We are a public agency that equips vocational colleges and municipal workshops, and we buy under an open tender. They need a six-axis industrial robot arm on its own floor stand, for arc welding, handling and machine tending.

1. It carries 10 kg, tool included, with the wrist centre 1.6 m from the first axis and 0.7 to 0.9 m above the floor. The load's centre of gravity may lie 150 mm ahead of the tool face and 80 mm to its side.
2. Tool face: ISO 9409-1-50-4-M6.
3. Speed: at least 130°/s on the three main axes and 200°/s on the wrist axes. It slews at least 150° each way.
4. It returns to a taught point, from the same side, within ±0.1 mm.
5. Supply: 200 V three-phase servo drives, with motors of 5.6 kW in all. The drive cabinet is a separate lot and must plug in at the arm's foot.
6. Indoor workshops, 5 to 40 °C, with grinding dust, weld spatter and splashes: IP54.
7. Footprint within 1.25 x 1.1 m, and 450 kg in all. At rest, loaded and in any pose, it must stand safely before it is fixed down. Our floors are C20/25 concrete, and holes may be 100 mm deep.
8. Every axis holds when power fails. The three main axes have mechanical stops at both ends.
9. Wearing parts follow public standards or open catalogue sizes, so that we can tender for spares. Colleges must be able to change belts, seals and cables with hand tools.
10. 300 a year, at no more than €10,000 each without the cabinet.

We expect a general machine builder with laser cutting, presses, welding, machining centres, lathes, grinding and painting, and with suppliers for moulding, extrusion, forging, die and sand casting, gear cutting, printing, rubber goods and heat treatment.

**Design reasoning**

## What 10 kg at 1.6 m asks of each axis

I place the shoulder 150 mm ahead of axis 1. The lower arm is 730 long. The wrist centre lies 720 ahead of the elbow axis and 130 above it, so 732 away. Stretched out, that gives 150 + 730 + 732 = 1,612 mm.

The load's centre of gravity is 100 + 150 = 250 mm from the wrist centre. The links beyond the shoulder weigh about 62 kg, at a mean 0.77 m (an estimate).

| Axis | Needed at rest, N m | Motor through gearing, rated | Reducer, rated |
|---|---|---|---|
| 1 | none; about 100 kg m² to turn | 4.8 x 125 x 0.78 = 468 | 490 |
| 2 | 98 x 1.71 + 62 x 9.81 x 0.77 = 636 | 7.7 x 121 x 0.8 = 745 | 784 |
| 3 | about 200 | 3.2 x 121 x 0.8 = 310 | 412 |
| 4 | about 28 | 1.27 x 75 x 0.72 = 69 | 99 |
| 5 | about 28 | 0.64 x 80 x 0.7 = 36 | 44 |
| 6 | 98 x 0.08 = 8 | 0.32 x 50 x 0.7 = 11 | 21 |

The motors are 1.5, 2.4, 1, 0.4, 0.2 and 0.1 kW, which is exactly the 5.6 kW allowed. At 3,000 rpm axis 1 turns at 3,000 / 125 = 24 rpm, or 144°/s.

## Choosing the layout

| Choice | Taken | Rejected, and why |
|---|---|---|
| Elbow drive | motor and reducer at the elbow | Parallel link from the shoulder: takes 10.2 kg off the elbow, which saves 10.2 x 9.81 x 0.73 = 73 N m of 636, but adds links and bearings |
| Shoulder | no balancer | Spring balancer: axis 2 already has 109 N m to spare |
| Axis 1 | hollow reducer, motor beside it | Motor on the axis: fills the centre, so twelve cables must wrap round the waist through 330° |
| Wrist motors | in the forearm, with belts | Motors in the elbow: three shafts nested through axis 4, with more gears, bearings and play |
| Height | welded stand, 325 mm high | Taller cast base: that height again in cored iron, which costs more |

The stand puts the shoulder 810 mm above the floor. At 0.7 m high, the worst height asked for, the wrist centre still reaches 1,607 mm.

## Light beyond the shoulder, heavy below it

Base, swivel ring and turret are ductile iron: their weight helps the arm to stand. Beyond them the castings are aluminium A356-T6. Another 9 kg at the forearm would use up the spare torque of axis 2, and by my estimate an iron forearm and neck would add more than that.

The lower arm is a closed tube with 8 mm walls. Its narrowest section is 110 x 70. If the full 1,800 N m peak reached it, the stress would be about 1,800,000 / 63,000 = 29 MPa.

Nine M10 screws hold it to reducer 2. Their friction carries 9 x 38 kN x 0.15 x 0.054 m = 2,770 N m, above that peak. A diamond pin clocks the joint and leaves the centring to the pilot.

## Twelve cables through a turning waist

Reducer 1 has a 48 mm bore. A fixed tube in it, 39 mm inside, passes a bundle 37 mm across and keeps the grease out. A 19:73 spur pair brings in the motor from the side.

Slewing 165° over 0.21 m of straight cable twists it by 786° a metre, if the slack loop in the base takes none. I therefore specify torsion cable rated for 900. Eight cables go on in a conduit, clipped near the middle of the lower arm, with free loops at shoulder and elbow. The wrist leads pass through axis 4.

Two rectangular connectors at the foot take the cabinet's cables. Two lithium cells keep the encoders' turn counts.

## A wrist in a fork

Motors 5 and 6 lie across the forearm, 190 and 275 mm behind the wrist axis. Both belts are 24:24. Axis 6 turns the corner through a mitre pair on axis 5, so pitching the wrist also turns the tool, and the controller must cancel this. Reducer 5 alone locates the wrist. The bearing opposite floats in its seat, so the two don't fight.

The cross shaft's seal, 14 x 30 x 7, lies outside the shaft's two bearings, on its collar, and can be hooked out once the pulley is off. Between the bearings it would need a press. The price is that their middles are 14 mm apart, where they could be 22. At motor 6's peak of 0.96 N m the belt drives with 0.96 / 0.0191 = 50 N; I take its whole pull as 100 N, 37 mm from the inner bearing. The mitre gear adds about 78 N, 19 mm behind that bearing. At worst the outer bearing carries 100 x 37 / 14 + 78 x 19 / 14 = 370 N. Rated at about 4,550 N, it lasts (4,550 / 370)³ = 1,860 million turns, or over 10,000 hours at 3,000 rpm, even if that peak never let up.

## Stops meant to give before the castings do

Polyurethane bushes on 20 mm pins stop axes 1 to 3. Axis 1 meets its bush at 165.7°. The shoulder pins stand free in counterbores 20 deep, so that they can bend before the lower arm's striker yields: the blow is 44 kN at most, and the striker bears 58. Whether the castings outlast a run-in on axes 1 and 3 has still to be worked out. A pin in a groove stops axis 5. Every motor has a spring-applied brake.

## Standing before it is anchored

The 25 mm floor plate weighs 1.009 m² x 25 x 7.85 = 198 kg. About its nearest edge, 475 mm from axis 1, it alone holds 198 x 9.81 x 0.475 = 920 N m. At full reach the load and the links beyond the shoulder tip with about 98 x 1.39 + 62 x 9.81 x 0.445 = 407 N m.

An emergency stop is another matter: it would lift and slew the plate. Four M12 studs, run 80 mm into resin, are the anchors. The 1,200 N m peak of axis 1 puts 1,200 / (4 x 0.32) = 0.94 kN of shear on each, and the tilt pulls with about 0.9 kN. The resin's maker must confirm 5 kN a stud in C20/25.

## Pieces, materials and processes at 300 a year

Large dies won't pay back at this volume and price, so the castings are poured in sand. That asks for 1.2° of draft, 3 mm of stock on milled faces, and openings where cores can stand. The lower arm's core stands in the two windows that later admit its screws.

| Pieces | Material | Process |
|---|---|---|
| Floor plate; stand | S235 | plasma or laser cut; stand welded, its top then faced |
| Base, swivel ring, turret | ductile iron | sand cast, milled |
| Lower arm, elbow housing, sleeve, hood, neck, forearm, wrist body, belt covers | A356-T6 | sand cast, milled |
| Centre gear, pinion | 16MnCr5 | turned, hobbed, case-hardened |
| Stop pins; tool flange | 42CrMo4 | turned |
| Shafts, wrist hub, cable tube; stop dog, zero blocks | C45 | turned; milled |
| Pulleys; motor plates, stop bars; lead tube, shaft guard | 6061-T6 | turned; milled; sawn from tube |
| Caps, lids, access plates; panel, hatch | 5052-H32; S235 | laser cut |
| Gaskets | NBR | laser cut |
| Battery box, lead guard; battery board | PA12; FR4 | powder printed; etched |

Motors, reducers, bearings, seals, belts, mitre gears and connectors are bought.

## Putting it together and keeping it running

The stand is welded, faced, pinned and fixed to the plate. Reducer 1, swivel ring and turret go onto the base as one unit, and the base onto the stand. Motor 1, the shoulder drive, lower arm and complete elbow follow, then neck and forearm. Cables are drawn in before the covers close.

Belts 5 and 6 lie under covers with ten screws each. For belt 4 the hood comes off, two plugs are pulled and the lead guard is unscrewed and drawn back along its leads. A jack screw tensions each belt. Each cable runs uncut to its plug or wrist socket and is changed alone.

## Check against the brief

| Need | Verdict |
|---|---|
| 10 kg at 1.6 m, 0.7 to 0.9 m high | met: 1,607 mm at worst; torques rest on estimated link masses |
| Tool face | met: four M6 on a 50 mm circle, 31.5 mm recess |
| Speeds; slew | met: 144°/s on the slowest main axis (130 asked), 225°/s on the slowest wrist axis (200); ±165° (150) |
| ±0.1 mm | to be tested |
| 200 V, 5.6 kW, plugs at the foot | met: six 200 V motors, 5.6 kW in all; two sockets |
| IP54, 5 to 40 °C | to be tested; weld spatter isn't covered by that, so a spatter-proof conduit, and sleeves for the bare cables on the turret, must be specified |
| Footprint | met: 1,104 x 950 mm, within 1,250 x 1,100 |
| 450 kg | to be weighed: rated at 434 kg, the sum of plate 198, stand 55 and arm about 181 kg (estimates) |
| Stands unfixed at rest; holes to 100 mm | met by estimate; holes 85 mm deep |
| Brakes and stops | fitted; holding and run-in to be tested. The motors' order must first name brake torques: for axis 2 at least 636 / 121 = 5.3 N m |
| Spares, hand tools | spares met: standard bearings, seals and belts; motors and reducers to catalogue sizes. Hand tools do for belts, cables and the cross shaft's seal, but missed for the waist's seal and the lip seals of reducers 1 to 3, which need a hoist |
| €10,000 | not costed; served by sand casting, the welded stand, and covers, plates and pulleys used twice; quotes must be added up before release |

These weak spots stay open:

- The arm must never run unanchored. A warning plate must say so; the model has none yet.
- A full-speed run-in bends a shoulder pin or the base's buffer pin, which is then renewed. Their holes are blind, so both pins must gain a puller thread.
- The waist cables work near their rated twist. Their maker must confirm the life at 786° a metre.
- Play in the spur pair shows when a point is approached from both sides: 0.24 / 73 / 32.54 x 1,612 = 0.16 mm. The brief asks for one side only.
- M5 x 20 and M5 x 22 screws are both used and could be mixed up. The centre gear's must become M5 x 25, if reducer 1's threads are deep enough.

## Four awkward seals

The waist's seal lies under the turret, and the lip seals of reducers 1 to 3 behind turret, lower arm and elbow. They have no cheap cure, and the model has none, so before release the buyer must say whether a college may use a hoist for these.

design.py (build123d, millimetres) builds the pieces and their assembly, and ends with product, the parts list, where each made piece names the folder of its shop programs. Its other words: bodies: what moves as one, the first standing still; joins: how the copies of a body hold; joints: a tree, each at 0 in the pose drawn; couples: gears, screws, belts and cables; cables: drawn only; order: each copy with the way it comes from, and how far; show: about six seconds of the product at work; yearly: how many are made in a year; spec: the ratings, loads, sizes and flows of such a product; drives: what moves each axis; tools: tool points with their payload. Part 1 of 5:

FILE: design.py
"""Six-axis industrial robot arm, 10 kg at 1.6 m, on a welded stand and a floor plate."""

import math
from bisect import bisect
from functools import cache
from itertools import accumulate
from typing import NamedTuple

from build123d import *


# Each link has a frame with x forward, y to the robot's left and z up; its castings are built in that frame.

# ---------------------------------------------------------------- axes
SHOULDER_X, SHOULDER_Z = 150, 460  # axis 2, from axis 1 and the base's underside
ARM_LENGTH = 730  # axis 2 to axis 3
ROLL_Z = 130  # axis 3 to axis 4
WRIST_X = 720  # axis 3 to the wrist centre, along axis 4
FLANGE_X = 100  # wrist centre to the tool face
HEADING = 228  # the way that the stand faces on its plate
POSE = (9, 1, 59, -11, 90, 0)  # axes 1 to 6, from the arm upright, the forearm level and the wrist straight
RANGES = ((-165, 165), (-80, 140), (-150, 80), (-180, 180), (-120, 120), (-360, 360))

# ---------------------------------------------------------------- shop standards
DRAFT, STOCK, SPOT_FACE, LEAD_IN = 1.2, 3, 2, 0.5
GASKET_SHEET, GASKET, GROMMET_T = 1.2, 1, 8  # a gasket as cut, and as squeezed
PITCH = {3: 0.5, 4: 0.7, 5: 0.8, 6: 1, 8: 1.25, 10: 1.5, 12: 1.75, 16: 2, 20: 1.5, 32: 1.5}
TAP_DRILL = {3: 2.5, 4: 3.3, 5: 4.2, 6: 5, 8: 6.8, 10: 8.5, 12: 10.2, 16: 14, 20: 18.5, 32: 30.5}
CLEARANCE = {3: 3.4, 4: 4.5, 5: 5.5, 6: 6.6, 8: 9, 10: 11, 12: 13.5, 16: 18}
HEAD = {3: 5.5, 4: 7, 5: 8.5, 6: 10, 8: 13, 10: 16, 12: 18, 16: 24}  # ISO 4762
COUNTERBORE = {3: 6.5, 4: 8, 5: 10, 6: 11, 8: 15, 10: 18, 16: 34}
PILOT_PLAY, PRESS, SLIP = 0.04, 0.02, 0.01  # comes off each made spigot; a hole that grips a dowel is so much smaller; the H7 seat of a bearing's outer ring is so much larger
SLOT_PLAY = 0.12  # comes off a milled block that lies in a milled slot
BOUGHT_UNDER, MILLED_OVER = 0.03, 0.05  # a bought unit's h7 pilot is so much under its size, and a milled H8 seat so much over
OVERSIZE, GRIND = 0.01, 0.1  # a ground journal is so much larger than its bearing's bore; stock a side for grinding
DRILL_POINT = math.tan(math.radians(31)) / 2  # of a 118 degree drill, in diameters
KEYS = {8: (3, 1.2), 10: (3, 1.2), 14: (5, 2), 19: (6, 2.5), 22: (6, 2.5), 35: (3, 1.2), 38: (3, 1.2)}  # DIN 6885 A by shaft: width, rise over the shaft; the thin hollow shafts of axis 4 take the small one
NOTCH_W, NOTCH_DEPTH, GAUGE_PIN = 6, 3, 6  # zero marks: a gauge blade drops into a notch on each side of a joint, or a gauge pin into a hole

# ---------------------------------------------------------------- floor plate and stand
PLATE_W, PLATE_D, PLATE_T, PLATE_R, PLATE_X = 1024, 950, 25, 90, -16
TAB_W, TAB_D = 1104, 540
STAND_W, STAND_Z, TOP_T, SIDE_T = 380, 350, 22, 10
APRON_Z, LEG_W, FLARE, KNEE, LAND, SET_BACK = 222, 24, 80, 85, 4, 3
PAD_W, PAD_T, PAD_AT, STUD_AT, STUD_L = 122, 12, 216, 226, 140
SIDE_Z, SIDE_H = PLATE_T + PAD_T, STAND_Z - TOP_T - PLATE_T - PAD_T

# ---------------------------------------------------------------- base
FOOT_W, FOOT_T, FOOT_BOLTS, FOOT_PINS = 330, 22, 290, [(-105, 147), (105, -147)]
FOOT_PIN_D, FOOT_PIN_H, FOOT_SHANK_D, FOOT_SHANK_L = 12, 12, 10, 18  # head and shank of the base's two locating pins; each head sits on the stand, caught in a stepped hole
DRUM_R, DRUM_TOP_R, DRUM_Z, DRUM_WALL, WELL_R = 141, 124, 193, 10, 113.5
LIP_R, LIP_H, LIP_GAP = 119, 8, 1.5  # a lip on the drum's rim rises inside the skirt
WEEP_D, WEEP_Z, WEEP_ANGLES = 8, 155, (235, 290)  # they drain the well round reducer 1 at its floor, below its seal
DECK_UNDER, DECK_Z = 130, 150  # the deck that carries reducer 1
BOX_X, BOX_Y, BOX_Z, PANEL_WALL = -215, 90, 155, 16  # connector box
HATCH_X, HATCH_Y, HATCH_Z = 66, -178, 132  # service box on the right
POST_X, POST_Z, POST_D = -174, 198, 52  # stop post of axis 1
LUG_X, LUG_Y, LUG_Z = -188, 62, 200
PANEL_Z, PANEL_W, PANEL_H, PANEL_T, COVER_T = 80, 172, 140, 4, 3
SOCKET_Y, SOCKET_HOLES, SOCKET_CUTOUT = 46, (32, 103), (35, 86)  # rectangular connectors, size 16B
HATCH_MID, HATCH_W, HATCH_H = 68, 124, 112
BATTERY_X, BATTERY_Z, BATTERY_W, BATTERY_H, BATTERY_D, BATTERY_WALL = -166, 82, 88, 108, 25, 3
BATTERY_FACE = BOX_Y + 2
BOARD_W, BOARD_H, BOARD_T, BOARD_HOLES, SPACER_H, BOARD_LEAD_Z = 70, 76, 1.6, (50, 66), 6, 45
CELL_Y, CELL_PINS, CELL_PEGS, CELL_PEG_D = (19, -2), 52, (23.25, -6), 2.64  # two holders for AA cells
WEB_X, WEB_T, WEB_HOLE_Z = -131, 12, 75  # a web behind the connector box grips the harness
EARTH_AT, TERMINAL_T, TERMINAL_L, TERMINAL_RISE = (-44, 102), 1, 16, 4.5  # earth terminal on that web
BLOCK_SIZE, BLOCK_HOLES, BLOCK_FOOT, BLOCK_Z, BLOCK_WAYS = (16, 32, 18), 42, 4, (52, 108), (8, 25)  # terminal blocks inside the panel, for the earth cores and the cells' pairs; two rows of seven ways

# ---------------------------------------------------------------- axis 1: hollow cycloidal reducer (RV-50C size) behind a spur pair
R1_CARRIER, R1_BODY, R1_FLANGE, R1_BORE, R1_RATIO = 160, 182, 222, 48, 32.54
R1_FLANGE_Z, R1_SEAT_Z, R1_TOP_Z = 198, 216, 230
CARRIER_CIRCLE, DRAIN_ANGLE, DRAIN_Z, ZERO_1_ANGLE = 125, -50, 141, -90  # the old grease leaves through the carrier and the deck
MODULE, GEAR_TEETH, PINION_TEETH, BACKLASH = 2, 73, 19, 0.12
GEAR_Z, GEAR_W, GEAR_BORE = 236, 16, 56
PINION_Z, PINION_W, PINION_NECK, SLEEVE_D, SLEEVE_Z = 234, 20, 30, 38, 268
MESH_ANGLE, MESH_DISTANCE, MOTOR_1_Z = 157.5, MODULE * (GEAR_TEETH + PINION_TEETH) / 2, 326
MOTOR_1_X, MOTOR_1_Y = MESH_DISTANCE * math.cos(math.radians(MESH_ANGLE)), MESH_DISTANCE * math.sin(math.radians(MESH_ANGLE))
TUBE_D, TUBE_BORE, TUBE_FLANGE, TUBE_FLANGE_T, TUBE_TOP = 45, 39, 56, 3, 272
TUBE_COLLAR, TUBE_RING_Z = 48, 4.5  # over its flange; the collar fills the carrier's bore, and so holds the tube true to its seal
TUBE_END_PLAY = 0.3  # comes off its flange, so that the carrier bears on the deck alone
HARNESS = {"power 3": 7, "power 4": 5, "power 5": 4, "power 6": 4, "encoder 6": 4, "encoder 5": 4, "encoder 4": 4, "encoder 3": 4, "encoder 1": 6, "encoder 2": 6, "power 2": 9, "power 1": 9}  # the cables round the bundle in that tube
BUNDLE_R, LOOP_BEND, LOOP_SWEEP, LOOP_Z = 14, 42, 340, 20  # the bundle lies in a slack loop in the base
CONDUIT_LEADS, CONDUIT_R = list(HARNESS)[:8], 8  # these go on through the conduit
SEAL_D, SEAL_W = 62, 8  # DIN 3760 A 45 x 62 x 8

# ---------------------------------------------------------------- swivel ring and turret
SKIRT_R, SKIRT_Z, RING_R, RING_UNDER, RING_Z = 126, 195, 156, 245, 260
EAR_R, EAR_ANGLES, MARK_ANGLE = 172, (-45, 135), 68
EYE_R, EYE_ANGLES, EYE_LUG = 157, (82, 262), 32  # where DIN 580 M12 eyebolts, 54 across and 53 high, turn clear of the turret
DOG_X, DOG_L, DOG_W, DOG_H = 155, 50, 40, 32
DOG_PAD, DOG_SLOT, DOG_CORNER = 68, 4, 6  # the dog stands in a slot, whose cheeks take its blow
CUP_R, CUP_WALL, CUP_FLOOR, CUP_RIM = 128, 11, 282, 324
BARREL_R, BARREL_Y, MOTOR_2_Y = 106, -84, 64
GREASE_Y, GREASE_R = 48, 72
SPARE_ANGLE, SPARE_Y = 30, -40  # a spare thread in the barrel, so far ahead of its top
SPARE_DEPTH = 8  # it ends above the case screws of reducer 2
PORT_ANGLE, PORT_Z = -58, 301  # where the conduit leaves the turret
PORT_POST_W, PORT_POST_R = 25, (74, 98)  # a post in the cup, between these radii, carries the neck's wall round the port's bore
NECK_ROWS = [(272, 10, 110, -84, 84, 2.4, 0), (305, 8, 142, -98, 104, 2.5, 0), (335, 22, 184, -88, 86, 2.7, 0), (365, 40, 214, -80, 52, 3, 0), (395, 58, 230, -77, 24, 3.5, 0), (430, 68, 232, -72, 8, 3.5, 0)]
STOP_R, STOP_Y, STOP_BEYOND = 138, -56, 3  # buffers of axis 2, so many degrees beyond its range
PIN_RELIEF_D, PIN_RELIEF, LOBE_W, LOBE_Y = 30, 20, 42, 20  # their pins stand free in a counterbore, where they can bend by 14 degrees
LOBE_THREADS_R, LOBE_THREADS_Y = 126, (-9, 5)  # two threads for a user's cable tie, in the front lobe's flank
BUFFER_D, BUFFER_H, SMALL_BUFFER = 46, 45, (22, 14, 6, 10)
BUFFER_PIN, BUFFER_PIN_L, BUFFER_SEAT, BUFFER_PRESS = 20, 44, 40, 0.03  # a tough pin carries each buffer of axes 1 to 3

# ---------------------------------------------------------------- lower arm
ARM_INNER, ARM_PARTING, ARM_OUTER, ARM_WALL = -115, -137, -185, 8
ARM_ROWS = [(-107, 107, -162), (6, 106, -171), (80, 95, -182), (160, 76, ARM_OUTER), (250, 64, ARM_OUTER), (340, 58, ARM_OUTER), (480, 55, ARM_OUTER), (600, 60, ARM_OUTER), (680, 73, -176), (726, 79, -168), (809, 79, -162)]  # along it, half width, outer side
ARM_FLATS = 209  # across two small flats by which the arm is clamped
HUB_2_Y, HUB_3_Y, HUB_2_R, HUB_3_R = -86, -109, 102, 72
WINDOW_2, WINDOW_3, CAP_Y, CAP_RIM, CAP_T = 140, 106, -156, 13, 3  # screw windows on the outer side
STRIKER_W, STRIKER_Z, STRIKER_Y, STRIKER_WALL = 44, (112, 168), -60, 22  # its width where it meets the bush's outer end; its length at the root
STRIKER_ROOT, STRIKER_TAPER = 47, 5
STOP_3_R, STOP_3_L = 112, 86
STOP_3_SEAT, STOP_3_BOSS, BUFFER_3_D, BUFFER_3_H = 60, 48, 40, 35
ZERO_3_R, ZERO_3_LUG, ZERO_3_POSE = 92, 20, -60  # axis 3 is zeroed at that angle, through a lug on the arm's end
TIE_Z, TIE_PITCH = 577, 16  # three threads on the inner side, for a user's cable bracket
CLIP_Z, CLIP_Y, CLIP_RISE, CONDUIT_D = (380, 460), ARM_OUTER - 2, 20, 28  # both clips stand near the arm's middle, which leaves the conduit a long loop at each joint

# ---------------------------------------------------------------- elbow
EGG_R, NOSE_X, NOSE_Z = 82, 98, 48  # outline of the motor housing: a circle round axis 3 and a nose
R3_FACE_Y, MOTOR_3_Y, SLEEVE_Y, LID_Y, EGG_RIM = -72, 10, 80, 172, 21
SLEEVE_WALL, SLEEVE_FLANGE, SLEEVE_FOOT, SLEEVE_TOP = 4.5, 8, SLEEVE_Y + GASKET, LID_Y - GASKET
REAR_X, REAR_WALL, ROLL_X, ROLL_R, ELBOW_WALL = 36, 12, 209, 72, 7
ELBOW_FRONT, WAIST_R, ROLL_FLANGE_T = 170, 62, 18
ELBOW_ROWS = [(REAR_X - 2 * STOCK, 40, 236, -70, 70, 7, 0), (100, 40, 236, -70, 70, 6.5, 0), (140, 44, 234, -70, 70, 5.4, 0), (158, 47, 232, -70, 70, 4.6, 0), (166, 51, 229, -68, 68, 4.3, 0), (ELBOW_FRONT + 1, 57, 223, -63, 63, 4.2, 0)]
HOOD_X, HOOD_RIM, HOOD_WALL, HOOD_EDGE = -27, REAR_X - GASKET, 4, 10
HOOD_ROWS = [(HOOD_X, 114, 234, -68, 68, 5.6), (6, 92, 235, -69, 69, 5.6), (HOOD_RIM + STOCK, 86, 236, -70, 70, 5.6)]
RIB_X, RIB_W, RIB_Y, RIB_Z = (52, 116), 15, 57, 249
GLAND_X, GLAND_Z, GLAND_Y = 86, 198, -76
GREASE_3_Y = -24
WAIST_RIB_W, WAIST_RIB_Z = 14, 210  # carries the zero notch of axis 4
BAR_L, BAR_W, BAR_H, BAR_PIN_AT, BAR_PITCH, BAR_WALL, BAR_BEYOND = 130, 22, 30, 108, 14, 13, 1.5  # stop bars of axis 3, so many degrees beyond its range
BACKING_X, BACKING_Z = 150, (50, 178)  # the wall behind both bars is thickened inward, from the rear wall to this x and between these heights
BELT_4_C, LEAD_Y, LEAD_Z = 62, 48, 134

# ---------------------------------------------------------------- axis 4: hollow strain wave unit, size 32
R4_PILOT, R4_RING_L, R4_OUTPUT, R4_OUTPUT_L, R4_INPUT, R4_BORE, R4_RATIO = 110, 31, 116, 36, 38, 27, 50
SHAFT_4_X, SHAFT_4_D, SHAFT_4_BORE, COUPLING_X, COUPLING_L, COUPLING_D = 5.5, 40, 29, ROLL_X - 32, 15, 52
TUBE_4_D, TUBE_4_WALL, TUBE_4_X, LEAD_D, LEAD_CIRCLE = 25, 2, 3, 4, 9
GUARD_D, GUARD_WALL, GUARD_X, GUARD_SEAT = 45, 2, (REAR_X + 8, 166), 20
SHIELD_X, SHIELD_T, SHIELD_W, SHIELD_Z, SHIELD_SKIRT = -2, 3, 71, (107, 218), 18  # the lead guard over belt 4: its back, and the x to which its sides reach
BUSH_BORE, BUSH_PLAY, BUSH_END, BUSH_GRIP_X, SHIELD_LEG, SHIELD_LEGS = 17, 0.6, 13, 2, 12, (68, 112)  # its bush in the lead tube; its legs, so far apart and so high
NECK_X, NECK_FLANGE, NECK_FLANGE_T, NECK_PLATE_T, NECK_D, NECK_BORE, NECK_SPIGOT, NECK_HOLE = ROLL_X + 34, 140, 22, 10, 84, 70, 80, 28

# ---------------------------------------------------------------- forearm and wrist, from the wrist centre
FORE_X, FORE_H, HEAD_R, FORE_Y, FORK_Y, FORK_X, FORE_FLANGE_T = -333, 70.5, 74, 60, 44, -139, 9
ROOM_X, ROOM_Y, ROOM_Z = (-316, -148), 35, 62
BELT_COVER_Y, BELT_COVER_WALL, BELT_COVER_RIM, BELT_COVER_SLOPE, COVER_LAND = 94, 4, 7, 21, 16
ACCESS_X, ACCESS_L, ACCESS_W, ACCESS_Z, ACCESS_T = -242, 150, 88, 72, 4
TAB_AHEAD, TAB_ACROSS, TIE_ROW = 14, 30, 54  # a tab ahead of the top plate; four threads in the rear flange
MOTOR_5_X, MOTOR_6_X, PAD_5_Y, PAD_6_Y = -190, -275, 56, 49  # belts 500-5M and 670-5M
SLIDE_L, SLIDE_W, SLIDE_T, SLIDE_SCREWS, SLIDE_TRAVEL, JACK_AT, JACK_GAP = 64, 98, 8, (40, 82), 4, 33, 10  # sliding motor plates
MARK_X, MARK_Z, WRIST_MARK_Z, FORK_BUFFER_X = -22, 73, 52, -114
MARK_L, MARK_W, MARK_T, MARK_END, MARK_PAD, MARK_SLOT = 46, 26, 10, 8, 38, 4  # zero blocks of axis 5, each in a slot
WRIST_R, WRIST_Y, SNOUT_D, SNOUT_X, WRIST_BORE = 54, 42, 80, 62, 40
R5_FLANGE, R5_BODY, R5_OUTPUT, R5_SEAT_Y, R5_FACE_Y, R5_L, R5_RATIO, WRIST_WALL = 93, 72, 54, -57, -29, 44.5, 80, 6  # strain wave unit, size 20
STOP_5_R, STOP_5_PIN, STOP_5_DEPTH, STOP_5_BEYOND = 48, 10, 7, 1  # a pin in the fork runs in a groove of the wrist, so many degrees longer than the range
R6_FLANGE, R6_BODY, R6_OUTPUT, R6_FACE_X, R6_RATIO = 79, 56, 40, 86, 50  # strain wave unit, size 17
HUB_D, HUB_Y, HUB_BEARING_Y = 60, 58, 46
CROSS_SEAL = (14, 30, 7)  # DIN 3760 A, on the cross shaft's collar
BEVEL_MODULE, BEVEL_TEETH, BEVEL_BACK, WRIST_SHAFT = 1.5, 20, 28, 10
TOOL_D, TOOL_RECESS, TOOL_RECESS_DEPTH, TOOL_CIRCLE = 63, 31.5, 6, 50  # ISO 9409-1-50-4-M6
BELT_PITCH, BELT_W, BELT_BACK, PITCH_LINE = 5, 9, 1.7, 0.57  # HTD 5M
PULLEY_TEETH, ROLL_PULLEY_TEETH, PULLEY_W, PULLEY_FLANGE, PULLEY_BACK = 24, 36, 11, 1.5, 12  # the last: from the end of the motor's shaft to the driven pulley's inner face
GROOVE_DEPTH, GROOVE_ROOT, GROOVE_FLARE, GROOVE_TIP = 2.2, 1.6, 6, 0.5  # HTD 5M: radii at root and tip, and the flanks' angle
HUB_KEY_L, SET_SCREW = 10, 6  # lengths of a wrist hub's key, and of the M4 set screw that bears on it
BEARING_6000, BEARING_6807, BEARING_6812 = (10, 26, 8), (35, 47, 7), (60, 78, 10)


class Motor(NamedTuple):
    """An AC servo motor with brake and encoder: its face, its shaft, and the lengths of its three housings."""
    frame: int
    flange: int
    pilot: int
    circle: int
    screw: int
    shaft: int
    shaft_l: int
    stator_l: int
    brake_l: int
    encoder_l: int


MOTOR_1 = Motor(130, 12, 110, 145, 8, 22, 55, 84, 44, 36)
MOTOR_2 = Motor(130, 12, 110, 145, 8, 22, 55, 122, 44, 36)
MOTOR_3 = Motor(80, 8, 70, 90, 6, 19, 35, 94, 35, 26)
MOTOR_4 = Motor(60, 6, 50, 70, 4, 14, 30, 61, 30, 24)
MOTOR_5 = Motor(60, 6, 50, 70, 4, 14, 30, 43, 30, 24)
MOTOR_6 = Motor(40, 6, 30, 46, 4, 8, 25, 46, 30, 24)
MOTOR_SEAL = (35, 7)  # motors 1 to 3 stand in their reducers' grease, and come with an oil seal in the pilot: DIN 3760 A, its seat and width


class Cycloid(NamedTuple):
    """A two-stage cycloidal reducer: its diameters, and depths from its output face."""
    flange: int
    body: int
    output: int
    flange_at: int
    seat_at: int
    body_to: int
    length: int
    to_motor: int
    ratio: int


R2_FACE_Y, R3_OUT_Y = HUB_2_Y - 4, HUB_3_Y - 3
REDUCER_2 = Cycloid(189, 160, 140, 22, 40, 54, 74, MOTOR_2_Y - R2_FACE_Y, 121)  # RV-80N size
REDUCER_3 = Cycloid(159, 133, 118, 24, R3_FACE_Y - R3_OUT_Y, 54, 65, MOTOR_3_Y - R3_OUT_Y, 121)  # RV-42N size

# ---------------------------------------------------------------- O-rings, each squeezed by 20 to 25%
O_RINGS = {"Case ring 1": (178, 2.5), "Case ring 2": (156, 2.5), "Case ring 3": (129, 2.5), "Tube ring": (45, 2), "Motor ring 130": (110, 2), "Motor ring 80": (70, 1.5), "Hub ring": (35, 2.5), "Drain ring": (8, 2)}  # inside, cord
RING_SEATS = {"Motor ring 130": (116, 1.6), "Motor ring 80": (75, 1.2), "Hub ring": (40, 2), "Drain ring": (12, 1.6)}  # of those that lie between two faces: across, deep

STAND = Rot(0, 0, HEADING)
BASE = STAND * Pos(0, 0, STAND_Z)
TURRET = BASE * Rot(0, 0, POSE[0])
ARM = TURRET * Pos(SHOULDER_X, 0, SHOULDER_Z) * Rot(0, POSE[1], 0)
ELBOW = ARM * Pos(0, 0, ARM_LENGTH) * Rot(0, POSE[2], 0)
FOREARM = ELBOW * Pos(WRIST_X, 0, ROLL_Z) * Rot(POSE[3], 0, 0)
WRIST = FOREARM * Rot(0, POSE[4], 0)
TOOL = WRIST * Rot(POSE[5], 0, 0)


# ================================================================ drawing aids
WAYS = {"+X": (1, 0, 0), "-X": (-1, 0, 0), "+Y": (0, 1, 0), "-Y": (0, -1, 0), "+Z": (0, 0, 1), "-Z": (0, 0, -1)}
CENTRE = [(0, 0)]
LOW = (Align.CENTER, Align.CENTER, Align.MIN)


def face(way, x=0, y=0, z=0):
    """The plane through a point that looks along an axis."""
    return Plane((x, y, z), x_dir=(0, 1, 0) if way[1] == "X" else (1, 0, 0), z_dir=WAYS[way])


def polar(r, angle):
    return r * math.cos(math.radians(angle)), r * math.sin(math.radians(angle))


def ring(circle, count, start=0):
    return [polar(circle / 2, start + 360 * k / count) for k in range(count)]


def grid(w, h, across=2, along=2):
    steps = lambda size, n: [size * (k / (n - 1) - 0.5) for k in range(n)] if n > 1 else [0]
    return [(u, v) for u in steps(w, across) for v in steps(h, along)]


def outline(points):
    """A face from corners (u, v) or (u, v, radius)."""
    shape = Face(Wire.make_polygon([(p[0], p[1], 0) for p in points]))
    for u, v, radius in (p for p in points if len(p) > 2 and p[2]):
        shape = shape.fillet_2d(radius, [min(shape.vertices(), key=lambda c: math.hypot(c.X - u, c.Y - v))])
    return shape if shape.normal_at().Z > 0 else -shape


def oblong(w, h, r=0, u=0, v=0):
    return outline([(u + a * w / 2, v + b * h / 2, r) for a, b in ((-1, -1), (1, -1), (1, 1), (-1, 1))])


def disc(d, u=0, v=0):
    return Face(Wire.make_circle(d / 2, Plane((u, v, 0))))


def turned(profile, plane=Plane.XY):
    """A profile of (radius, height) revolved about the plane's normal."""
    return plane.location * Solid.revolve(Plane.XZ * outline(profile), 360, Axis.Z)


def rod(d, start, end, plane=Plane.XY, at=(0, 0)):
    return plane.location * Solid.make_cylinder(d / 2, abs(end - start), Plane((*at, min(start, end))))


def prism(shape, start, end, plane=Plane.XY):
    return plane.location * Solid.extrude(Pos(0, 0, start) * shape, (0, 0, end - start))


def tapered(shape, height, plane=Plane.XY, draft=DRAFT):
    return plane.location * Solid.extrude_taper(shape, (0, 0, height), draft)


def drafted(shape, right, left, draft=DRAFT):
    """An outline in x and z, drawn to both sides of the parting at y = 0."""
    halves = [tapered(shape, right, Plane.XZ, draft)] if right else []
    return halves + ([tapered(shape, left, Plane.XZ, draft).mirror(Plane.XZ)] if left else [])


def lean(height):
    """What the draft takes over a height."""
    return height * math.tan(math.radians(DRAFT))


def section(x, y0, y1, z0, z1, n, mid, slope):
    """The outline across X at x: y0 to y1 wide at height mid, z0 to z1 high. n: 2 an ellipse, 6 nearly square. Both halves lean in from mid by slope."""
    y, half, edges = (y0 + y1) / 2, (y1 - y0) / 2, []
    for high in (z1 - mid, z0 - mid):
        inward = min(slope * abs(high), 0.6 * half)
        turns = [k * math.pi / 400 for k in range(401)]
        rise = [abs(math.sin(t)) ** (2 / n) if 0 < k < 400 else 0 for k, t in enumerate(turns)]
        fine = [Vector(x, y + (half - inward * r) * math.copysign(abs(math.cos(t)) ** (2 / n), math.cos(t)), mid + high * r) for t, r in zip(turns, rise)]
        run = [0, *accumulate((b - a).length for a, b in zip(fine, fine[1:]))]
        spots = [(bisect(run, s := run[-1] * k / 16) - 1, s) for k in range(1, 16)]
        points = [fine[0], *(fine[i] + (fine[i + 1] - fine[i]) * ((s - run[i]) / (run[i + 1] - run[i])) for i, s in spots), fine[-1]]
        ways = [Vector(0, -inward, way * high).normalized() * (run[-1] / 16) for way in (1, -1)]
        edges.append(Edge.make_spline(points, ways, parameters=list(range(17)), scale=False))
    return Wire(edges)


def rounded(row, depth):
    """Rows that close an end over depth, like a barrel about z."""
    x, y0, y1, z0, z1, n, mid = row
    y, out = (y0 + y1) / 2, []
    for f in (0.12, 0.2, 0.3, 0.4, 0.5, 0.6, 0.7, 0.8, 0.87, 0.93, 0.97, 0.99, 1):
        fz = 1 - (1 - f) ** 4 * 1.3
        out.append((x + depth * (1 - math.sqrt(1 - f * f)), y + (y0 - y) * f, y + (y1 - y) * f, mid + (z0 - mid) * fz, mid + (z1 - mid) * fz, n, mid))
    return out


def even(rows, step):
    """Rows at even steps, on curves that pass through the given ones and never overshoot them."""
    steps = [math.hypot(b[0] - a[0], max(abs(v - u) for u, v in zip(a[1:5], b[1:5]))) for a, b in zip(rows, rows[1:])]
    rates = [[(v - u) / h for u, v in zip(a, b)] for a, b, h in zip(rows, rows[1:], steps)]
    slopes = [rates[0], *([2 * p * q / (p + q) if p * q > 0 else 0 for p, q in zip(a, b)] for a, b in zip(rates, rates[1:])), rates[-1]]
    out, count = [], min(max(round(sum(steps) / step), 16), 48)
    for i in range(count):
        s, k = i * sum(steps) / (count - 1), 0
        while k < len(steps) - 1 and s > steps[k]:
            s, k = s - steps[k], k + 1
        t, h = s / steps[k], steps[k]
        out.append([(1 + 2 * t) * (1 - t) ** 2 * a + t * (1 - t) ** 2 * h * p + t * t * (3 - 2 * t) * b + t * t * (t - 1) * h * q for a, b, p, q in zip(rows[k], rows[k + 1], slopes[k], slopes[k + 1])])
    return out


def sculpted(rows, at, wall=0, start=0, end=0, draft=1.5, step=15):
    """A smooth solid along the plane's X through rows (x, y0, y1, z0, z1, n, mid). start, end: the radius that closes that end. With wall: the room inside."""
    rows = [(*r[:6], r[6] if len(r) > 6 else (r[3] + r[4]) / 2) for r in rows]
    beside = lambda rs, k: (rs[max(k - 1, 0)], rs[min(k + 1, len(rs) - 1)])
    slope = lambda pair, i: (pair[1][i] - pair[0][i]) / (pair[1][0] - pair[0][0])
    if wall:
        rows = [(r[0], *(r[i] + wall * math.hypot(1, slope(beside(rows, k), i)) * (1 if i % 2 else -1) for i in range(1, 5)), *r[5:]) for k, r in enumerate(rows)]
    for way, radius in ((1, start), (-1, end)):
        first, rest = (rows[0], rows[1:]) if way > 0 else (rows[-1], rows[-2::-1])
        first = (first[0] + way * (wall if radius else -bool(wall)), *first[1:])
        rows = ((rounded(first, way * (radius - wall)) if radius else [first]) + rest)[::way]
    rows = even(rows, step)
    steep = [min(math.hypot(1, max(abs(slope(beside(rows, k), i)) for i in (1, 2))), 4) for k in range(len(rows))]
    return Solid.make_loft([at * section(*r, math.tan(math.radians(draft)) * s) for r, s in zip(rows, steep)])


# ================================================================ machined features; the programs are written from these too
class Holes(NamedTuple):
    """Holes at spots of a plane. kind: drill, flat (flat-bottomed), ream or tap. They are open to `above` over the plane."""
    plane: Plane
    spots: list
    d: float
    depth: float
    kind: str = "drill"
    through: bool = False
    above: float = 0

    @property
    def drill(self):
        """Size and full depth of the drill that goes first."""
        if self.kind == "tap":
            return TAP_DRILL[self.d], self.depth + (0.5 if self.through else 2 * PITCH[self.d])
        if self.kind == "ream":
            return (round(self.d) - 0.25, self.depth + 0.5) if self.d > 13 else (round(self.d - 0.2, 1), self.depth + (0.5 if self.through else 1))
        return self.d, self.depth + 0.5 * self.through

    def solids(self):
        first, deep = self.drill
        bottom = [(self.d / 2, -deep), (0, -deep)]
        if not self.through and self.kind != "flat":
            bottom = [(self.d / 2, -self.depth), (first / 2, -self.depth)] * (first < self.d) + [(first / 2, -deep), (0, -deep - first * DRILL_POINT)]
        hole = turned([(0, self.above), (self.d / 2, self.above), *bottom])
        return [self.plane.location * Pos(*spot) * hole for spot in self.spots]


class Pocket(NamedTuple):
    """Milled down from a plane: round (size is its diameter) or oblong (length, width, corner radius). A fit has a lead-in."""
    plane: Plane
    size: object
    depth: float
    fit: bool = False

    def solids(self):
        if isinstance(self.size, tuple):
            return [prism(oblong(*self.size), -self.depth, 0, self.plane)]
        r = self.size / 2
        mouth = [(r + LEAD_IN, 0), (r, -LEAD_IN)] if self.fit else [(r, 0)]
        return [turned([(0, 0), *mouth, (r, -self.depth), (0, -self.depth)], self.plane)]


class Facing(NamedTuple):
    """A pad that is milled flat, down to the plane."""
    plane: Plane
    length: float
    width: float
    stock: float = STOCK

    def solids(self):
        return [prism(oblong(self.length, self.width), 0, self.stock + 1, self.plane)]


class Shoulder(NamedTuple):
    """Milled down from a plane, round the outside of a lip of that diameter."""
    plane: Plane
    d: float
    width: float
    depth: float

    def solids(self):
        r = self.d / 2
        return [turned([(r, 0), (r + self.width, 0), (r + self.width, -self.depth), (r, -self.depth)], self.plane)]


class Groove(NamedTuple):
    """Milled down from a plane, on an arc about its origin that reaches so many degrees to each side of its x."""
    plane: Plane
    r: float
    half: float
    width: float
    depth: float

    def solids(self):
        with BuildSketch() as sketch:
            SlotArc(Edge.make_three_point_arc(polar(self.r, -self.half), (self.r, 0), polar(self.r, self.half)), self.width)
        return [prism(sketch.sketch.face(), -self.depth, 0, self.plane)]


class Screws(NamedTuple):
    """A set of screws: the plane under their heads, and the grip from there to where the thread starts."""
    plane: Plane
    spots: list
    m: int
    length: float
    grip: float
    standard: str = "ISO4762"

    def clear(self, above=0, depth=None):
        return Holes(self.plane, self.spots, CLEARANCE[self.m], depth or self.grip, through=True, above=above)

    def sunk(self, depth):
        return Holes(self.plane.offset(depth), self.spots, COUNTERBORE[self.m], depth, "flat")

    def seat(self, washer):
        """A spot face for washers under the heads."""
        return Holes(self.plane.offset(SPOT_FACE - washer[2]), self.spots, washer[1] + 1, SPOT_FACE, "flat")

    def tapped(self, through=0):
        """Blind, or through a wall of that thickness."""
        return Holes(self.plane.offset(-self.grip), self.spots, self.m, through or math.ceil(self.length - self.grip + 1.5 * PITCH[self.m]), "tap", bool(through))

    def flat(self, plane=None):
        """The same set about the origin, for a piece that is built there."""
        return self._replace(plane=plane or Plane.XY.offset(self.grip))

    def places(self, link):
        return [link * self.plane.location * Pos(*spot) for spot in self.spots]


class Dowel(NamedTuple):
    """An ISO 2338 pin, or a relieved one, at a spot of a plane: pressed in to that depth, it stands out into what lies on the plane."""
    plane: Plane
    spot: tuple
    d: int
    length: int
    depth: float
    relieved: bool = False

    def tight(self, through=False):
        return Holes(self.plane, [self.spot], self.d - PRESS, self.depth, "ream", through)

    def loose(self, kind="flat", through=0):
        """Blind, or through a wall of that thickness."""
        return Holes(Plane(self.plane.location * Pos(*self.spot) * Rot(180, 0, 0)), CENTRE, self.d, through or self.length - self.depth + 1, kind, bool(through))

    def place(self, link):
        """A relieved pin gives way toward the pilot at the plane's origin."""
        turn = math.degrees(math.atan2(self.spot[1], self.spot[0])) if self.relieved else 0
        return link * self.plane.location * Pos(*self.spot, -self.depth) * Rot(0, 0, turn)


def seat_for(pilot):
    """The seat of a bought unit's pilot: bored to size, or over 100 mm milled."""
    return pilot + MILLED_OVER * (pilot > 100)


def ringed_seat(plane, motor, depth):
    """A motor's seat, with a step at its mouth for the O-ring."""
    across, deep = RING_SEATS[f"Motor ring {motor.frame}"]
    return Pocket(plane, across, deep), Pocket(plane.offset(-deep), seat_for(motor.pilot), depth - deep, True)


def notch(plane, angle, inner, outer):
    """Half of a zero mark: across a face, along a radius."""
    return Pocket(Plane(plane.location * Rot(0, 0, angle) * Pos((inner + outer) / 2)), (outer - inner, NOTCH_W, NOTCH_W / 2 - 0.1), NOTCH_DEPTH)


def key_top(shaft):
    return shaft / 2 + KEYS[shaft][1]


def keyway_top(shaft):
    return key_top(shaft) + 0.3


def keyway(shaft, start, end):
    """In a hub on z, toward +x."""
    return prism(oblong(keyway_top(shaft), KEYS[shaft][0], 0, keyway_top(shaft) / 2), start, end)


def keyseat(shaft, z):
    """In a shaft on z, toward +x."""
    width, rise = KEYS[shaft]
    return Pocket(face("+X", shaft / 2, 0, z), (width, HUB_KEY_L, width / 2 - 0.1), width - rise)


def machine(*features):
    for feature in features:
        add(feature.solids(), mode=Mode.SUBTRACT)


# ================================================================ castings, as they leave the sand
AXIS_2 = face("+Y", SHOULDER_X, 0, SHOULDER_Z)
UPRIGHT = Plane((0, 0, 0), x_dir=(0, 0, 1), z_dir=(0, 1, 0))
ROLL_AXIS = face("+X", z=ROLL_Z)
PRINT = 25  # length of a core print


def wedge(x0, x1):
    """Gives draft to a casting's ends at x0 and x1."""
    return Part() + drafted(oblong(x1 - x0, 2 * ARM_LENGTH, 0, (x0 + x1) / 2), 90, 90)


def blend(shape, radius):
    """Adds a shape to the casting, with a fillet where the two meet."""
    add(shape)
    fillet(edges(Select.NEW), radius)


def block(shape, height, edge, plane, draft=DRAFT):
    """A drafted block with its top edges rounded."""
    with BuildPart() as part:
        add(tapered(shape, height, draft=draft))
        fillet(part.edges().group_by(Axis.Z)[-1], edge)
    return plane.location * part.part


@cache
def base_outside():
    under = Plane.XY.offset(-STOCK)
    top = DRUM_Z + LIP_H + STOCK
    with BuildPart() as part:
        add(turned([(0, -STOCK), (DRUM_R + 2.5, -STOCK), (DRUM_TOP_R - 0.8, top), (0, top)]))
        blend(block(oblong(126, 2 * BOX_Y, 9, BOX_X + 67, 0), BOX_Z + STOCK, 6, under), 5)
        blend(block(oblong(2 * HATCH_X, 86, 9, 0, HATCH_Y + 47), HATCH_Z + STOCK, 6, under), 5)
        add(block(oblong(FOOT_W, FOOT_W, 20), FOOT_T + STOCK, 3, under))
        add(turned([(0, 10), (DRUM_R + 14, 10), (DRUM_R + 14, FOOT_T - 0.2), (DRUM_R - 0.3, FOOT_T - 0.2, 12), (DRUM_R - 4, FOOT_T + 30), (0, FOOT_T + 30)]))
        # pads of stock for the connector panel, the hatch and the battery box
        add(tapered(oblong(24, PANEL_W + 12, 3, BOX_X + 6, 0), BOX_Z + 2 + STOCK, under))
        add(tapered(oblong(2 * HATCH_X + 4, 24, 3, 0, HATCH_Y + 6), HATCH_Z + 2 + STOCK, under))
        add(tapered(oblong(BATTERY_W + 6, 20, 3, BATTERY_X, BATTERY_FACE - 5), BATTERY_Z + BATTERY_H / 2 + 2 * STOCK, under))
        add(tapered(disc(POST_D, POST_X, 0), POST_Z - BOX_Z + 5, Plane.XY.offset(BOX_Z - 5)))
        add(block(oblong(40, 24, 5, LUG_X, LUG_Y), LUG_Z - BOX_Z + 5, 3, Plane.XY.offset(BOX_Z - 5)))
        add(turned([(0, DECK_Z + STOCK), (WELL_R, DECK_Z + STOCK, 5), (WELL_R + 1.5, top), (0, top)]), mode=Mode.SUBTRACT)
    return part.part


@cache
def base_core():
    wide, narrow = DRUM_R - DRUM_WALL, DRUM_R - DRUM_WALL - 11
    with BuildPart() as part:
        add(turned([(0, -STOCK), (wide, -STOCK), (wide, FOOT_T), (narrow, DECK_UNDER, 12), (0, DECK_UNDER)]))
        rooms = ((BOX_X + PANEL_WALL, WEB_X, 2 * (BOX_Y - 13), 0, BOX_Z - 15), (WEB_X + WEB_T, -85, 130, 0, DECK_UNDER - 6), (WEB_X - 24, -92, 110, 0, 36), (13 - HATCH_X, HATCH_X - 13, 80, HATCH_Y + PANEL_WALL + 40, HATCH_Z - 10))
        for rear, front, width, y, top in rooms:
            room = prism(oblong(front - rear, width, 0, (rear + front) / 2, y), 11, top)
            add(room.fillet(7, room.edges()))
        add(prism(oblong(WEB_T, 2 * BOX_Y, 0, WEB_X + WEB_T / 2, 0), 36, BOX_Z), mode=Mode.SUBTRACT)
    return part.part


@cache
def swivel_ring_outside():
    parting, top = Plane.XY.offset(RING_UNDER), RING_Z + STOCK
    with BuildPart() as part:
        add(turned([(0, SKIRT_Z - STOCK), (SKIRT_R - lean(55), SKIRT_Z - STOCK), (SKIRT_R, RING_UNDER, 3), (RING_R, RING_UNDER), (RING_R - lean(18), top), (0, top)]))
        for angle in EAR_ANGLES:
            add(Rot(0, 0, angle) * tapered(oblong(60, 46, 12, EAR_R - 30, 0), top - RING_UNDER, parting))
        add(Rot(0, 0, MARK_ANGLE) * tapered(oblong(40, 56, 5, RING_R - 16, 0), top - RING_UNDER, parting))
        for angle in EYE_ANGLES:
            add(Rot(0, 0, angle) * tapered(oblong(2 * EYE_LUG, EYE_LUG, EYE_LUG / 2 - 1, EYE_R - EYE_LUG / 2, 0), top - RING_UNDER, parting))
        add(tapered(oblong(DOG_L + 20, DOG_PAD, 5, DOG_X - 10, 0), top - RING_UNDER, parting))
    return part.part


@cache
def swivel_ring_core():
    skirt, bore = R1_FLANGE / 2 - 1, R1_BODY / 2 - STOCK
    return turned([(0, SKIRT_Z - STOCK), (skirt, SKIRT_Z - STOCK), (skirt, R1_SEAT_Z - STOCK, 3), (bore, R1_SEAT_Z - STOCK), (bore, RING_Z + STOCK), (0, RING_Z + STOCK)])


def stop_2_angle(end):
    """Of a buffer of axis 2 (0: rear, 1: front), from upright."""
    return RANGES[1][end] + (2 * end - 1) * (STOP_BEYOND + math.degrees(math.asin((STRIKER_W + BUFFER_D) / 2 / STOP_R)))


def stop_2(end, r=STOP_R):
    """Its x and z."""
    up, ahead = polar(r, stop_2_angle(end))
    return SHOULDER_X + ahead, SHOULDER_Z + up


@cache
def turret_neck(wall=0):
    return sculpted(NECK_ROWS, UPRIGHT, wall)


PEDESTAL_FRONT = MOTOR_1_X + MOTOR_1.frame / 2  # leaves 6 of wall round the seat of motor 1's O-ring


@cache
def turret_pedestal(rear_depth=22):
    """Under motor 1."""
    rear, front, top = MOTOR_1_X - 68, PEDESTAL_FRONT, MOTOR_1_Z + STOCK + 2
    side = outline([(rear, top), (rear, top - rear_depth, 5), (MOTOR_1_X + 6, RING_Z + 8), (front, RING_Z + 8), (front, top)])
    with BuildPart() as part:
        add(drafted(side, 67 - MOTOR_1_Y, 67 + MOTOR_1_Y))
    return part.part


@cache
def turret_outside():
    bottom, seam = RING_Z - STOCK - lean(CUP_R), BARREL_Y - STOCK
    with BuildPart() as part:
        add(turned([(0, seam), (BARREL_R - lean(-seam), seam), (BARREL_R, 0), (BARREL_R - 7, 19, 24), (50, 34), (0, 34)], AXIS_2))
        blend(drafted(oblong(MOTOR_2.frame + 1, MOTOR_2.frame + 1, 12, SHOULDER_X, SHOULDER_Z), 0, MOTOR_2_Y + STOCK), 8)
        blend(turret_neck(), 4)
        add(rod(2 * CUP_R, bottom - 1, CUP_RIM + 1) & (Part() + drafted(oblong(4 * CUP_R, CUP_RIM - bottom, 0, 0, (CUP_RIM + bottom) / 2), CUP_R + 1, CUP_R + 1)))
        add(turret_pedestal())
        add(drafted(disc(26, SHOULDER_X, SHOULDER_Z + GREASE_R), 0, GREASE_Y))
        for end in (0, 1):
            with BuildSketch() as lobe:
                SlotCenterPoint(stop_2(end, STOP_R - 22), stop_2(end), LOBE_W)
            add(drafted(lobe.sketch.face(), -STOP_Y, LOBE_Y))
    return part.part


@cache
def turret_cores():
    """The reducer's chamber, and the cup with the hollow of the neck"""
    seam, seat = BARREL_Y - STOCK, R2_FACE_Y + REDUCER_2.seat_at - STOCK
    recess, chamber, neck = REDUCER_2.flange / 2 - 1, REDUCER_2.body / 2 - STOCK, MOTOR_2.pilot / 2 - STOCK
    barrel = turned([(0, seam), (recess, seam), (recess, seat, 3), (chamber, seat), (chamber, -2, 5), (neck, 10, 6), (neck, MOTOR_2_Y + STOCK), (0, MOTOR_2_Y + STOCK)], AXIS_2)
    post = outline([(0, CUP_FLOOR), (0, CUP_RIM), (-PORT_POST_W, CUP_RIM, 18), (-PORT_POST_W, CUP_FLOOR)])
    with BuildPart() as hollow:
        add(turret_neck(10))
        add(rod(2 * BARREL_R - 12, -120, 120, AXIS_2), mode=Mode.SUBTRACT)
        add(rod(4 * CUP_R, 0, CUP_FLOOR), mode=Mode.SUBTRACT)
    with BuildPart() as cup:
        add(turned([(0, CUP_FLOOR), (CUP_R - CUP_WALL, CUP_FLOOR, 5), (CUP_R - CUP_WALL, CUP_RIM + 6), (0, CUP_RIM + 6)]))
        add(turret_pedestal(MOTOR_1_Z - RING_Z), mode=Mode.SUBTRACT)  # solid down to the cup's floor, so that the pinion's bore has a wall all round
        add(turret_neck(), mode=Mode.SUBTRACT)
        add(hollow.part)
        add(prism(oblong(80, 116, 16, PEDESTAL_FRONT + 40.5, -14), CUP_FLOOR, CUP_RIM + 26))
        add(Rot(0, 0, PORT_ANGLE) * prism(post, *PORT_POST_R, face("+X")), mode=Mode.SUBTRACT)
        add(rod(R1_BORE + 2 * STOCK, CUP_FLOOR, CUP_RIM + 26))  # the way in for the harness grommet
    return barrel, cup.part.solids().sort_by(SortBy.VOLUME)[-1]


@cache
def arm_body(wall=0):
    rows = [(along, -half, half, outer, ARM_INNER, 5, ARM_PARTING) for along, half, outer in ARM_ROWS]
    return sculpted(rows, UPRIGHT, wall, ARM_ROWS[0][1], ARM_ROWS[-1][1])


HUBS = ((0, HUB_2_Y, HUB_2_R, WINDOW_2), (ARM_LENGTH, HUB_3_Y, HUB_3_R, WINDOW_3))
HUB_WALL = 22


@cache
def lower_arm_outside():
    root = ARM_INNER - 12
    with BuildPart() as part:
        add(arm_body() & Pos(0, ARM_PARTING, ARM_LENGTH / 2) * wedge(-ARM_FLATS / 2, ARM_FLATS / 2))
        blend(block(oblong(STRIKER_ROOT, STRIKER_Z[1] - STRIKER_Z[0], 12), STRIKER_Y + STOCK - root - 6, 5, face("+Y", 0, root + 6, sum(STRIKER_Z) / 2), STRIKER_TAPER), 6)
        for z, y, r, window in HUBS:
            add(tapered(disc(2 * r), y + STOCK - root, face("+Y", 0, root, z)))
        add(tapered(disc(STOP_3_BOSS), HUB_3_Y + STOCK - root, face("+Y", 0, root, ARM_LENGTH - STOP_3_R)))
        add(tapered(oblong(ZERO_3_LUG, 2 * ZERO_3_LUG, ZERO_3_LUG / 2 - 1), HUB_3_Y + STOCK - ARM_PARTING, face("+Y", 0, ARM_PARTING, ARM_LENGTH + ZERO_3_R - ZERO_3_LUG / 2)))
        for z in CLIP_Z:
            add(tapered(oblong(68, 24, 6), 12 + STOCK, face("-Y", 0, CLIP_Y + 12, z)))
    return part.part

@cache
def lower_arm_core():
    with BuildPart() as part:
        add(arm_body(ARM_WALL))
        add(rod(STOP_3_BOSS - 6, ARM_OUTER, ARM_INNER, face("+Y", z=ARM_LENGTH - STOP_3_R)), mode=Mode.SUBTRACT)
        add(prism(oblong(3 * TIE_PITCH, TIE_PITCH, 6), -14, 0, face("+Y", 0, ARM_INNER, TIE_Z)), mode=Mode.SUBTRACT)
        add(prism(oblong(2 * HUB_2_R, STRIKER_Z[1] - STRIKER_Z[0] + 20), ARM_INNER - STRIKER_WALL, ARM_INNER, face("+Y", z=sum(STRIKER_Z) / 2)), mode=Mode.SUBTRACT)
        for z in CLIP_Z:
            add(prism(oblong(64, 20, 6), -4, 16, face("+Y", 0, CLIP_Y, z)), mode=Mode.SUBTRACT)
        for z, y, r, window in HUBS:
            axis = face("+Y", z=z)
            add(rod(2 * r + 30, ARM_OUTER - STOCK, CAP_Y + 12, axis), mode=Mode.SUBTRACT)
            add(rod(window + 8, y - HUB_WALL, y, axis), mode=Mode.SUBTRACT)
            add(turned([(0, ARM_OUTER - STOCK), (window / 2, ARM_OUTER - STOCK), (window / 2, y - HUB_WALL, 3), (0, y - HUB_WALL)], axis))
    return part.part


def egg(inset=0):
    """Outline of the elbow's motor housing."""
    r, nose = EGG_R - inset, EGG_R - NOSE_Z - inset
    slant = 2 * math.degrees(math.atan2(NOSE_Z, NOSE_X)) - 90
    (ax, az), (bx, bz) = polar(r, slant), polar(nose, slant)
    with BuildSketch() as sketch:
        with BuildLine():
            Line((NOSE_X, r), (0, r))
            ThreePointArc((0, r), (-r, 0), (ax, az))
            Line((ax, az), (NOSE_X + bx, NOSE_Z + bz))
            ThreePointArc((NOSE_X + bx, NOSE_Z + bz), (NOSE_X + nose, NOSE_Z), (NOSE_X, r))
        make_face()
    shape = sketch.sketch.face()
    return shape if shape.normal_at().Z > 0 else -shape


def stop_3(end):
    """The place of a stop bar of axis 3 (0: rear, 1: folded) on the housing's side; its tip is the origin, and x runs along it."""
    way, aside = 2 * end - 1, math.asin(BUFFER_3_D / 2 / STOP_3_R)
    angle = RANGES[2][end] - 90 + way * (BAR_BEYOND + math.degrees(aside))
    return face("-Y", y=R3_FACE_Y).location * Rot(0, 0, angle) * Pos(STOP_3_R * math.cos(aside)) * Rot(0, 0, 90 * way)


BAR_PADS = [Plane(stop_3(end) * Pos(BAR_PIN_AT)) for end in (0, 1)]
BAR_PAD = (2 * BAR_PITCH + BAR_W, BAR_W + 4, 6)


@cache
def elbow_outside():
    flange = ROLL_X - ROLL_FLANGE_T
    with BuildPart() as part:
        add(sculpted(ELBOW_ROWS, Plane.XZ, step=4) & wedge(REAR_X - STOCK - 1, ELBOW_FRONT))
        blend(drafted(egg(), STOCK - R3_FACE_Y, SLEEVE_Y + STOCK), 5)
        blend(turned([(0, ELBOW_FRONT - 10), (WAIST_R, ELBOW_FRONT - 10), (WAIST_R, flange - 1, 5), (ROLL_R, flange, 2), (ROLL_R, ROLL_X + 2 * STOCK), (0, ROLL_X + 2 * STOCK)], ROLL_AXIS) & wedge(0, ROLL_X + STOCK + 1), 4)
        for x in RIB_X:
            rib = outline([(-RIB_Y - 5, RIB_Z - 36), (RIB_Y + 5, RIB_Z - 36), (RIB_Y, RIB_Z + STOCK - 1, 10), (0, RIB_Z + STOCK), (-RIB_Y, RIB_Z + STOCK - 1, 10)])
            blend(prism(rib, -RIB_W, RIB_W, face("+X", x)) & wedge(x - RIB_W / 2 - 1, x + RIB_W / 2 + 1), 4)
        add(tapered(disc(46, GLAND_X, GLAND_Z), 24, Plane.XZ.offset(STOCK - GLAND_Y - 24)))
        add(drafted(oblong(ROLL_X - ELBOW_FRONT + 4, 28, 3, (ROLL_X + ELBOW_FRONT) / 2 - 4, WAIST_RIB_Z - 14), WAIST_RIB_W / 2, WAIST_RIB_W / 2))
        for pad in BAR_PADS:
            add(tapered(oblong(*BAR_PAD), STOCK + 8, pad.offset(-8)))
    return part.part


@cache
def elbow_core():
    chamber, neck = REDUCER_3.body / 2 - STOCK, MOTOR_3.pilot / 2 - STOCK
    backing = outline([(REAR_X, BACKING_Z[0]), (BACKING_X, BACKING_Z[0]), (BACKING_X, BACKING_Z[1], 20), (REAR_X, BACKING_Z[1])])
    with BuildPart() as part:
        add(sculpted(ELBOW_ROWS, Plane.XZ, ELBOW_WALL, step=4) & prism(oblong(300, 300), REAR_X + REAR_WALL, ELBOW_FRONT - 8, ROLL_AXIS))
        add(prism(egg(9), 20 - MOTOR_3_Y, -R3_FACE_Y - 12, Plane.XZ))
        add(rod(2 * EGG_R - 4, -100, MOTOR_3_Y - STOCK, face("+Y")), mode=Mode.SUBTRACT)
        add(prism(egg(EGG_RIM), -MOTOR_3_Y - STOCK, -SLEEVE_Y - STOCK, Plane.XZ))
        add(rod(R4_PILOT - 2 * STOCK, ELBOW_FRONT - 15, ROLL_X + 2 * STOCK, ROLL_AXIS))
        add(turned([(GUARD_D / 2 - STOCK, REAR_X), (GUARD_D / 2 + 6, REAR_X), (GUARD_D / 2 + 6, GUARD_X[0] + GUARD_SEAT), (GUARD_D / 2 - STOCK, GUARD_X[0] + GUARD_SEAT)], ROLL_AXIS), mode=Mode.SUBTRACT)
        add(prism(backing, -BAR_WALL, 0, face("-Y", y=R3_FACE_Y)), mode=Mode.SUBTRACT)
        add(turned([(0, R3_FACE_Y - STOCK), (chamber, R3_FACE_Y - STOCK), (chamber, MOTOR_3_Y - 20, 6), (neck, MOTOR_3_Y - 20), (neck, MOTOR_3_Y + 6), (0, MOTOR_3_Y + 6)], face("+Y")))
    return part.part


def forearm_outline(inset=0, rear=FORE_X):
    with BuildSketch() as sketch:
        add(outline([(rear + inset, inset - FORE_H, max(22 - inset, 3)), (0, inset - FORE_H), (0, FORE_H - inset), (rear + inset, FORE_H - inset, max(22 - inset, 3))]))
        Circle(HEAD_R - inset)
    shape = sketch.sketch.face()
    return shape if shape.normal_at().Z > 0 else -shape


def forearm_slice(inset, y, rear=FORE_X):
    return (Plane.XZ.offset(-y) * forearm_outline(inset, rear)).outer_wire()


@cache
def forearm_outside():
    """With the fork still closed."""
    side, rear = FORE_Y + STOCK, FORE_X - STOCK
    with BuildPart() as part:
        add(Solid.make_loft([forearm_slice(lean(abs(y)), y, rear) for y in (-side, 0, side)], ruled=True))
        add(drafted(oblong(FORE_FLANGE_T + STOCK - 0.5, 2 * FORE_H + 1, 1, FORE_X + (FORE_FLANGE_T - STOCK + 0.5) / 2), side, side))
        add(drafted(oblong(ACCESS_L + 8, 2 * (ACCESS_Z + STOCK), 2, ACCESS_X, 0), ACCESS_W / 2 + 3, ACCESS_W / 2 + 3))
        add(drafted(oblong(2 * TAB_AHEAD, 8, 1, ACCESS_X + ACCESS_L / 2, ACCESS_Z + STOCK - 5), TAB_ACROSS / 2, TAB_ACROSS / 2))
        add(drafted(oblong(MARK_PAD, 20, 2, MARK_X, MARK_Z + MARK_SLOT - 10), 0, side))
    return part.part


def motor_windows():
    """Outlines, each with the plane that it opens from: a wrist motor goes in by the first with its sockets, and is plugged through the second."""
    for motor, x, near, far in ((MOTOR_5, MOTOR_5_X, "-Y", "+Y"), (MOTOR_6, MOTOR_6_X, "+Y", "-Y")):
        up = face(near).y_dir.Z
        with BuildSketch() as sketch:
            RectangleRounded(motor.frame + SLIDE_TRAVEL + 4, motor.frame + 4, 5)
            add(oblong(24, 40, 5, 0, up * (motor.frame / 2 - 4)))
        yield sketch.sketch.face(), face(near, x)
        yield oblong(MOTOR_5.frame + 8, motor.frame + 22, 5, 0, -up * 9), face(far, x)


@cache
def forearm_cores():
    """The motors' room with its windows, and the gap of the fork."""
    side = FORE_Y + STOCK
    with BuildPart() as room:
        add(prism(oblong(ROOM_X[1] - ROOM_X[0], 2 * ROOM_Z, 0, sum(ROOM_X) / 2, 0), -ROOM_Y, ROOM_Y, Plane.XZ))
        fillet(room.edges(), 5)
        for window, plane in motor_windows():
            add(prism(window, 0, side, plane))
    gap = outline([(FORK_X, -FORK_Y, 10), (HEAD_R + PRINT, -FORK_Y), (HEAD_R + PRINT, FORK_Y), (FORK_X, FORK_Y, 10)])
    return room.part, prism(gap, -HEAD_R - PRINT, HEAD_R + PRINT)


@cache
def wrist_body_outside():
    side = WRIST_Y + STOCK
    with BuildPart() as part:
        add(turned([(0, -side), (WRIST_R - 2 * lean(side), -side), (WRIST_R, 0), (WRIST_R - 2 * lean(side), side), (0, side)], face("+Y")))
        blend(rod(SNOUT_D, 0, SNOUT_X + 2 * STOCK, face("+X")) & wedge(-1 - STOCK, SNOUT_X + STOCK + 1), 3)
        add(drafted(oblong(SNOUT_X - 7, 30, 3, SNOUT_X / 2 + 6.5, WRIST_MARK_Z + MARK_SLOT - 15), MARK_PAD / 2, MARK_PAD / 2))
    return part.part


def wrist_body_core():
    bore = WRIST_BORE - 2 * STOCK
    with BuildPart() as part:
        add(rod(bore, R5_FACE_Y + WRIST_WALL + STOCK, WRIST_Y + STOCK, face("+Y")))
        add(turned([(0, 0), (bore / 2 - 1, 0), (bore / 2 - 1, 41), (R6_BODY / 2 - STOCK, 41), (R6_BODY / 2 - STOCK, SNOUT_X + 2 * STOCK), (0, SNOUT_X + 2 * STOCK)], face("+X")))
    return part.part


BELT_COVER_H = BELT_COVER_Y - FORE_Y - GASKET


def belt_cover_outside():
    """Lies on y = 0 and rises toward +y."""
    edge = lean(FORE_Y)
    return Solid.make_loft([forearm_slice(edge, -STOCK), forearm_slice(edge + 0.3, 7), forearm_slice(BELT_COVER_SLOPE, BELT_COVER_H - 3), forearm_slice(BELT_COVER_SLOPE + 6, BELT_COVER_H)], ruled=True)


def belt_cover_core():
    """It leaves a boss at each screw"""
    with BuildPart() as part:
        add(Solid.make_loft([forearm_slice(BELT_COVER_RIM, -STOCK), forearm_slice(BELT_COVER_RIM + 0.3, 7), forearm_slice(BELT_COVER_SLOPE + 4.5, BELT_COVER_H - BELT_COVER_WALL)], ruled=True))
        fillet(part.faces().sort_by(Axis.Y)[-1].edges(), 2)
        for x, z in COVER_SPOTS:
            add(turned([(0, -STOCK), (6.5, -STOCK), (7.5, BELT_COVER_H), (0, BELT_COVER_H)], face("+Y", x, 0, z)), mode=Mode.SUBTRACT)
    return part.part


@cache
def elbow_hood_body(wall=0):
    with BuildPart() as part:
        add(sculpted([(HOOD_X + wall + bool(wall), *HOOD_ROWS[0][1:]), *HOOD_ROWS[1:]], Plane.XZ, wall, draft=0))
        fillet(part.faces().sort_by(Axis.X)[0].edges(), HOOD_EDGE - wall)
    return part.part


@cache
def elbow_sleeve_outside():
    return tapered(egg(lean(SLEEVE_Y)), SLEEVE_TOP - SLEEVE_FOOT + 2 * STOCK, Plane.XZ.offset(SLEEVE_FOOT - STOCK)).mirror(Plane.XZ)


# ================================================================ screw sets, each in its link's frame
def motor_screws(motor, at, length):
    """From behind the motor's flange; `at` is the motor's place."""
    return Screws(Plane(at * Pos(0, 0, -motor.flange) * Rot(180, 0, 0)), ring(motor.circle, 4, 45), motor.screw, length, motor.flange)


# A motor's place: z along its shaft, y toward its sockets; on a sliding plate, x toward the driven pulley.
MOTOR_1_AT = face("-Z", MOTOR_1_X, MOTOR_1_Y, MOTOR_1_Z).location * Rot(0, 0, 90)
MOTOR_2_AT = face("-Y", SHOULDER_X, MOTOR_2_Y, SHOULDER_Z).location * Rot(0, 0, 180)
MOTOR_3_TURN = Rot(0, 0, math.degrees(math.atan2(NOSE_Z, NOSE_X)) - 90)  # its sockets look into the nose
MOTOR_3_AT = face("-Y", y=MOTOR_3_Y).location * MOTOR_3_TURN
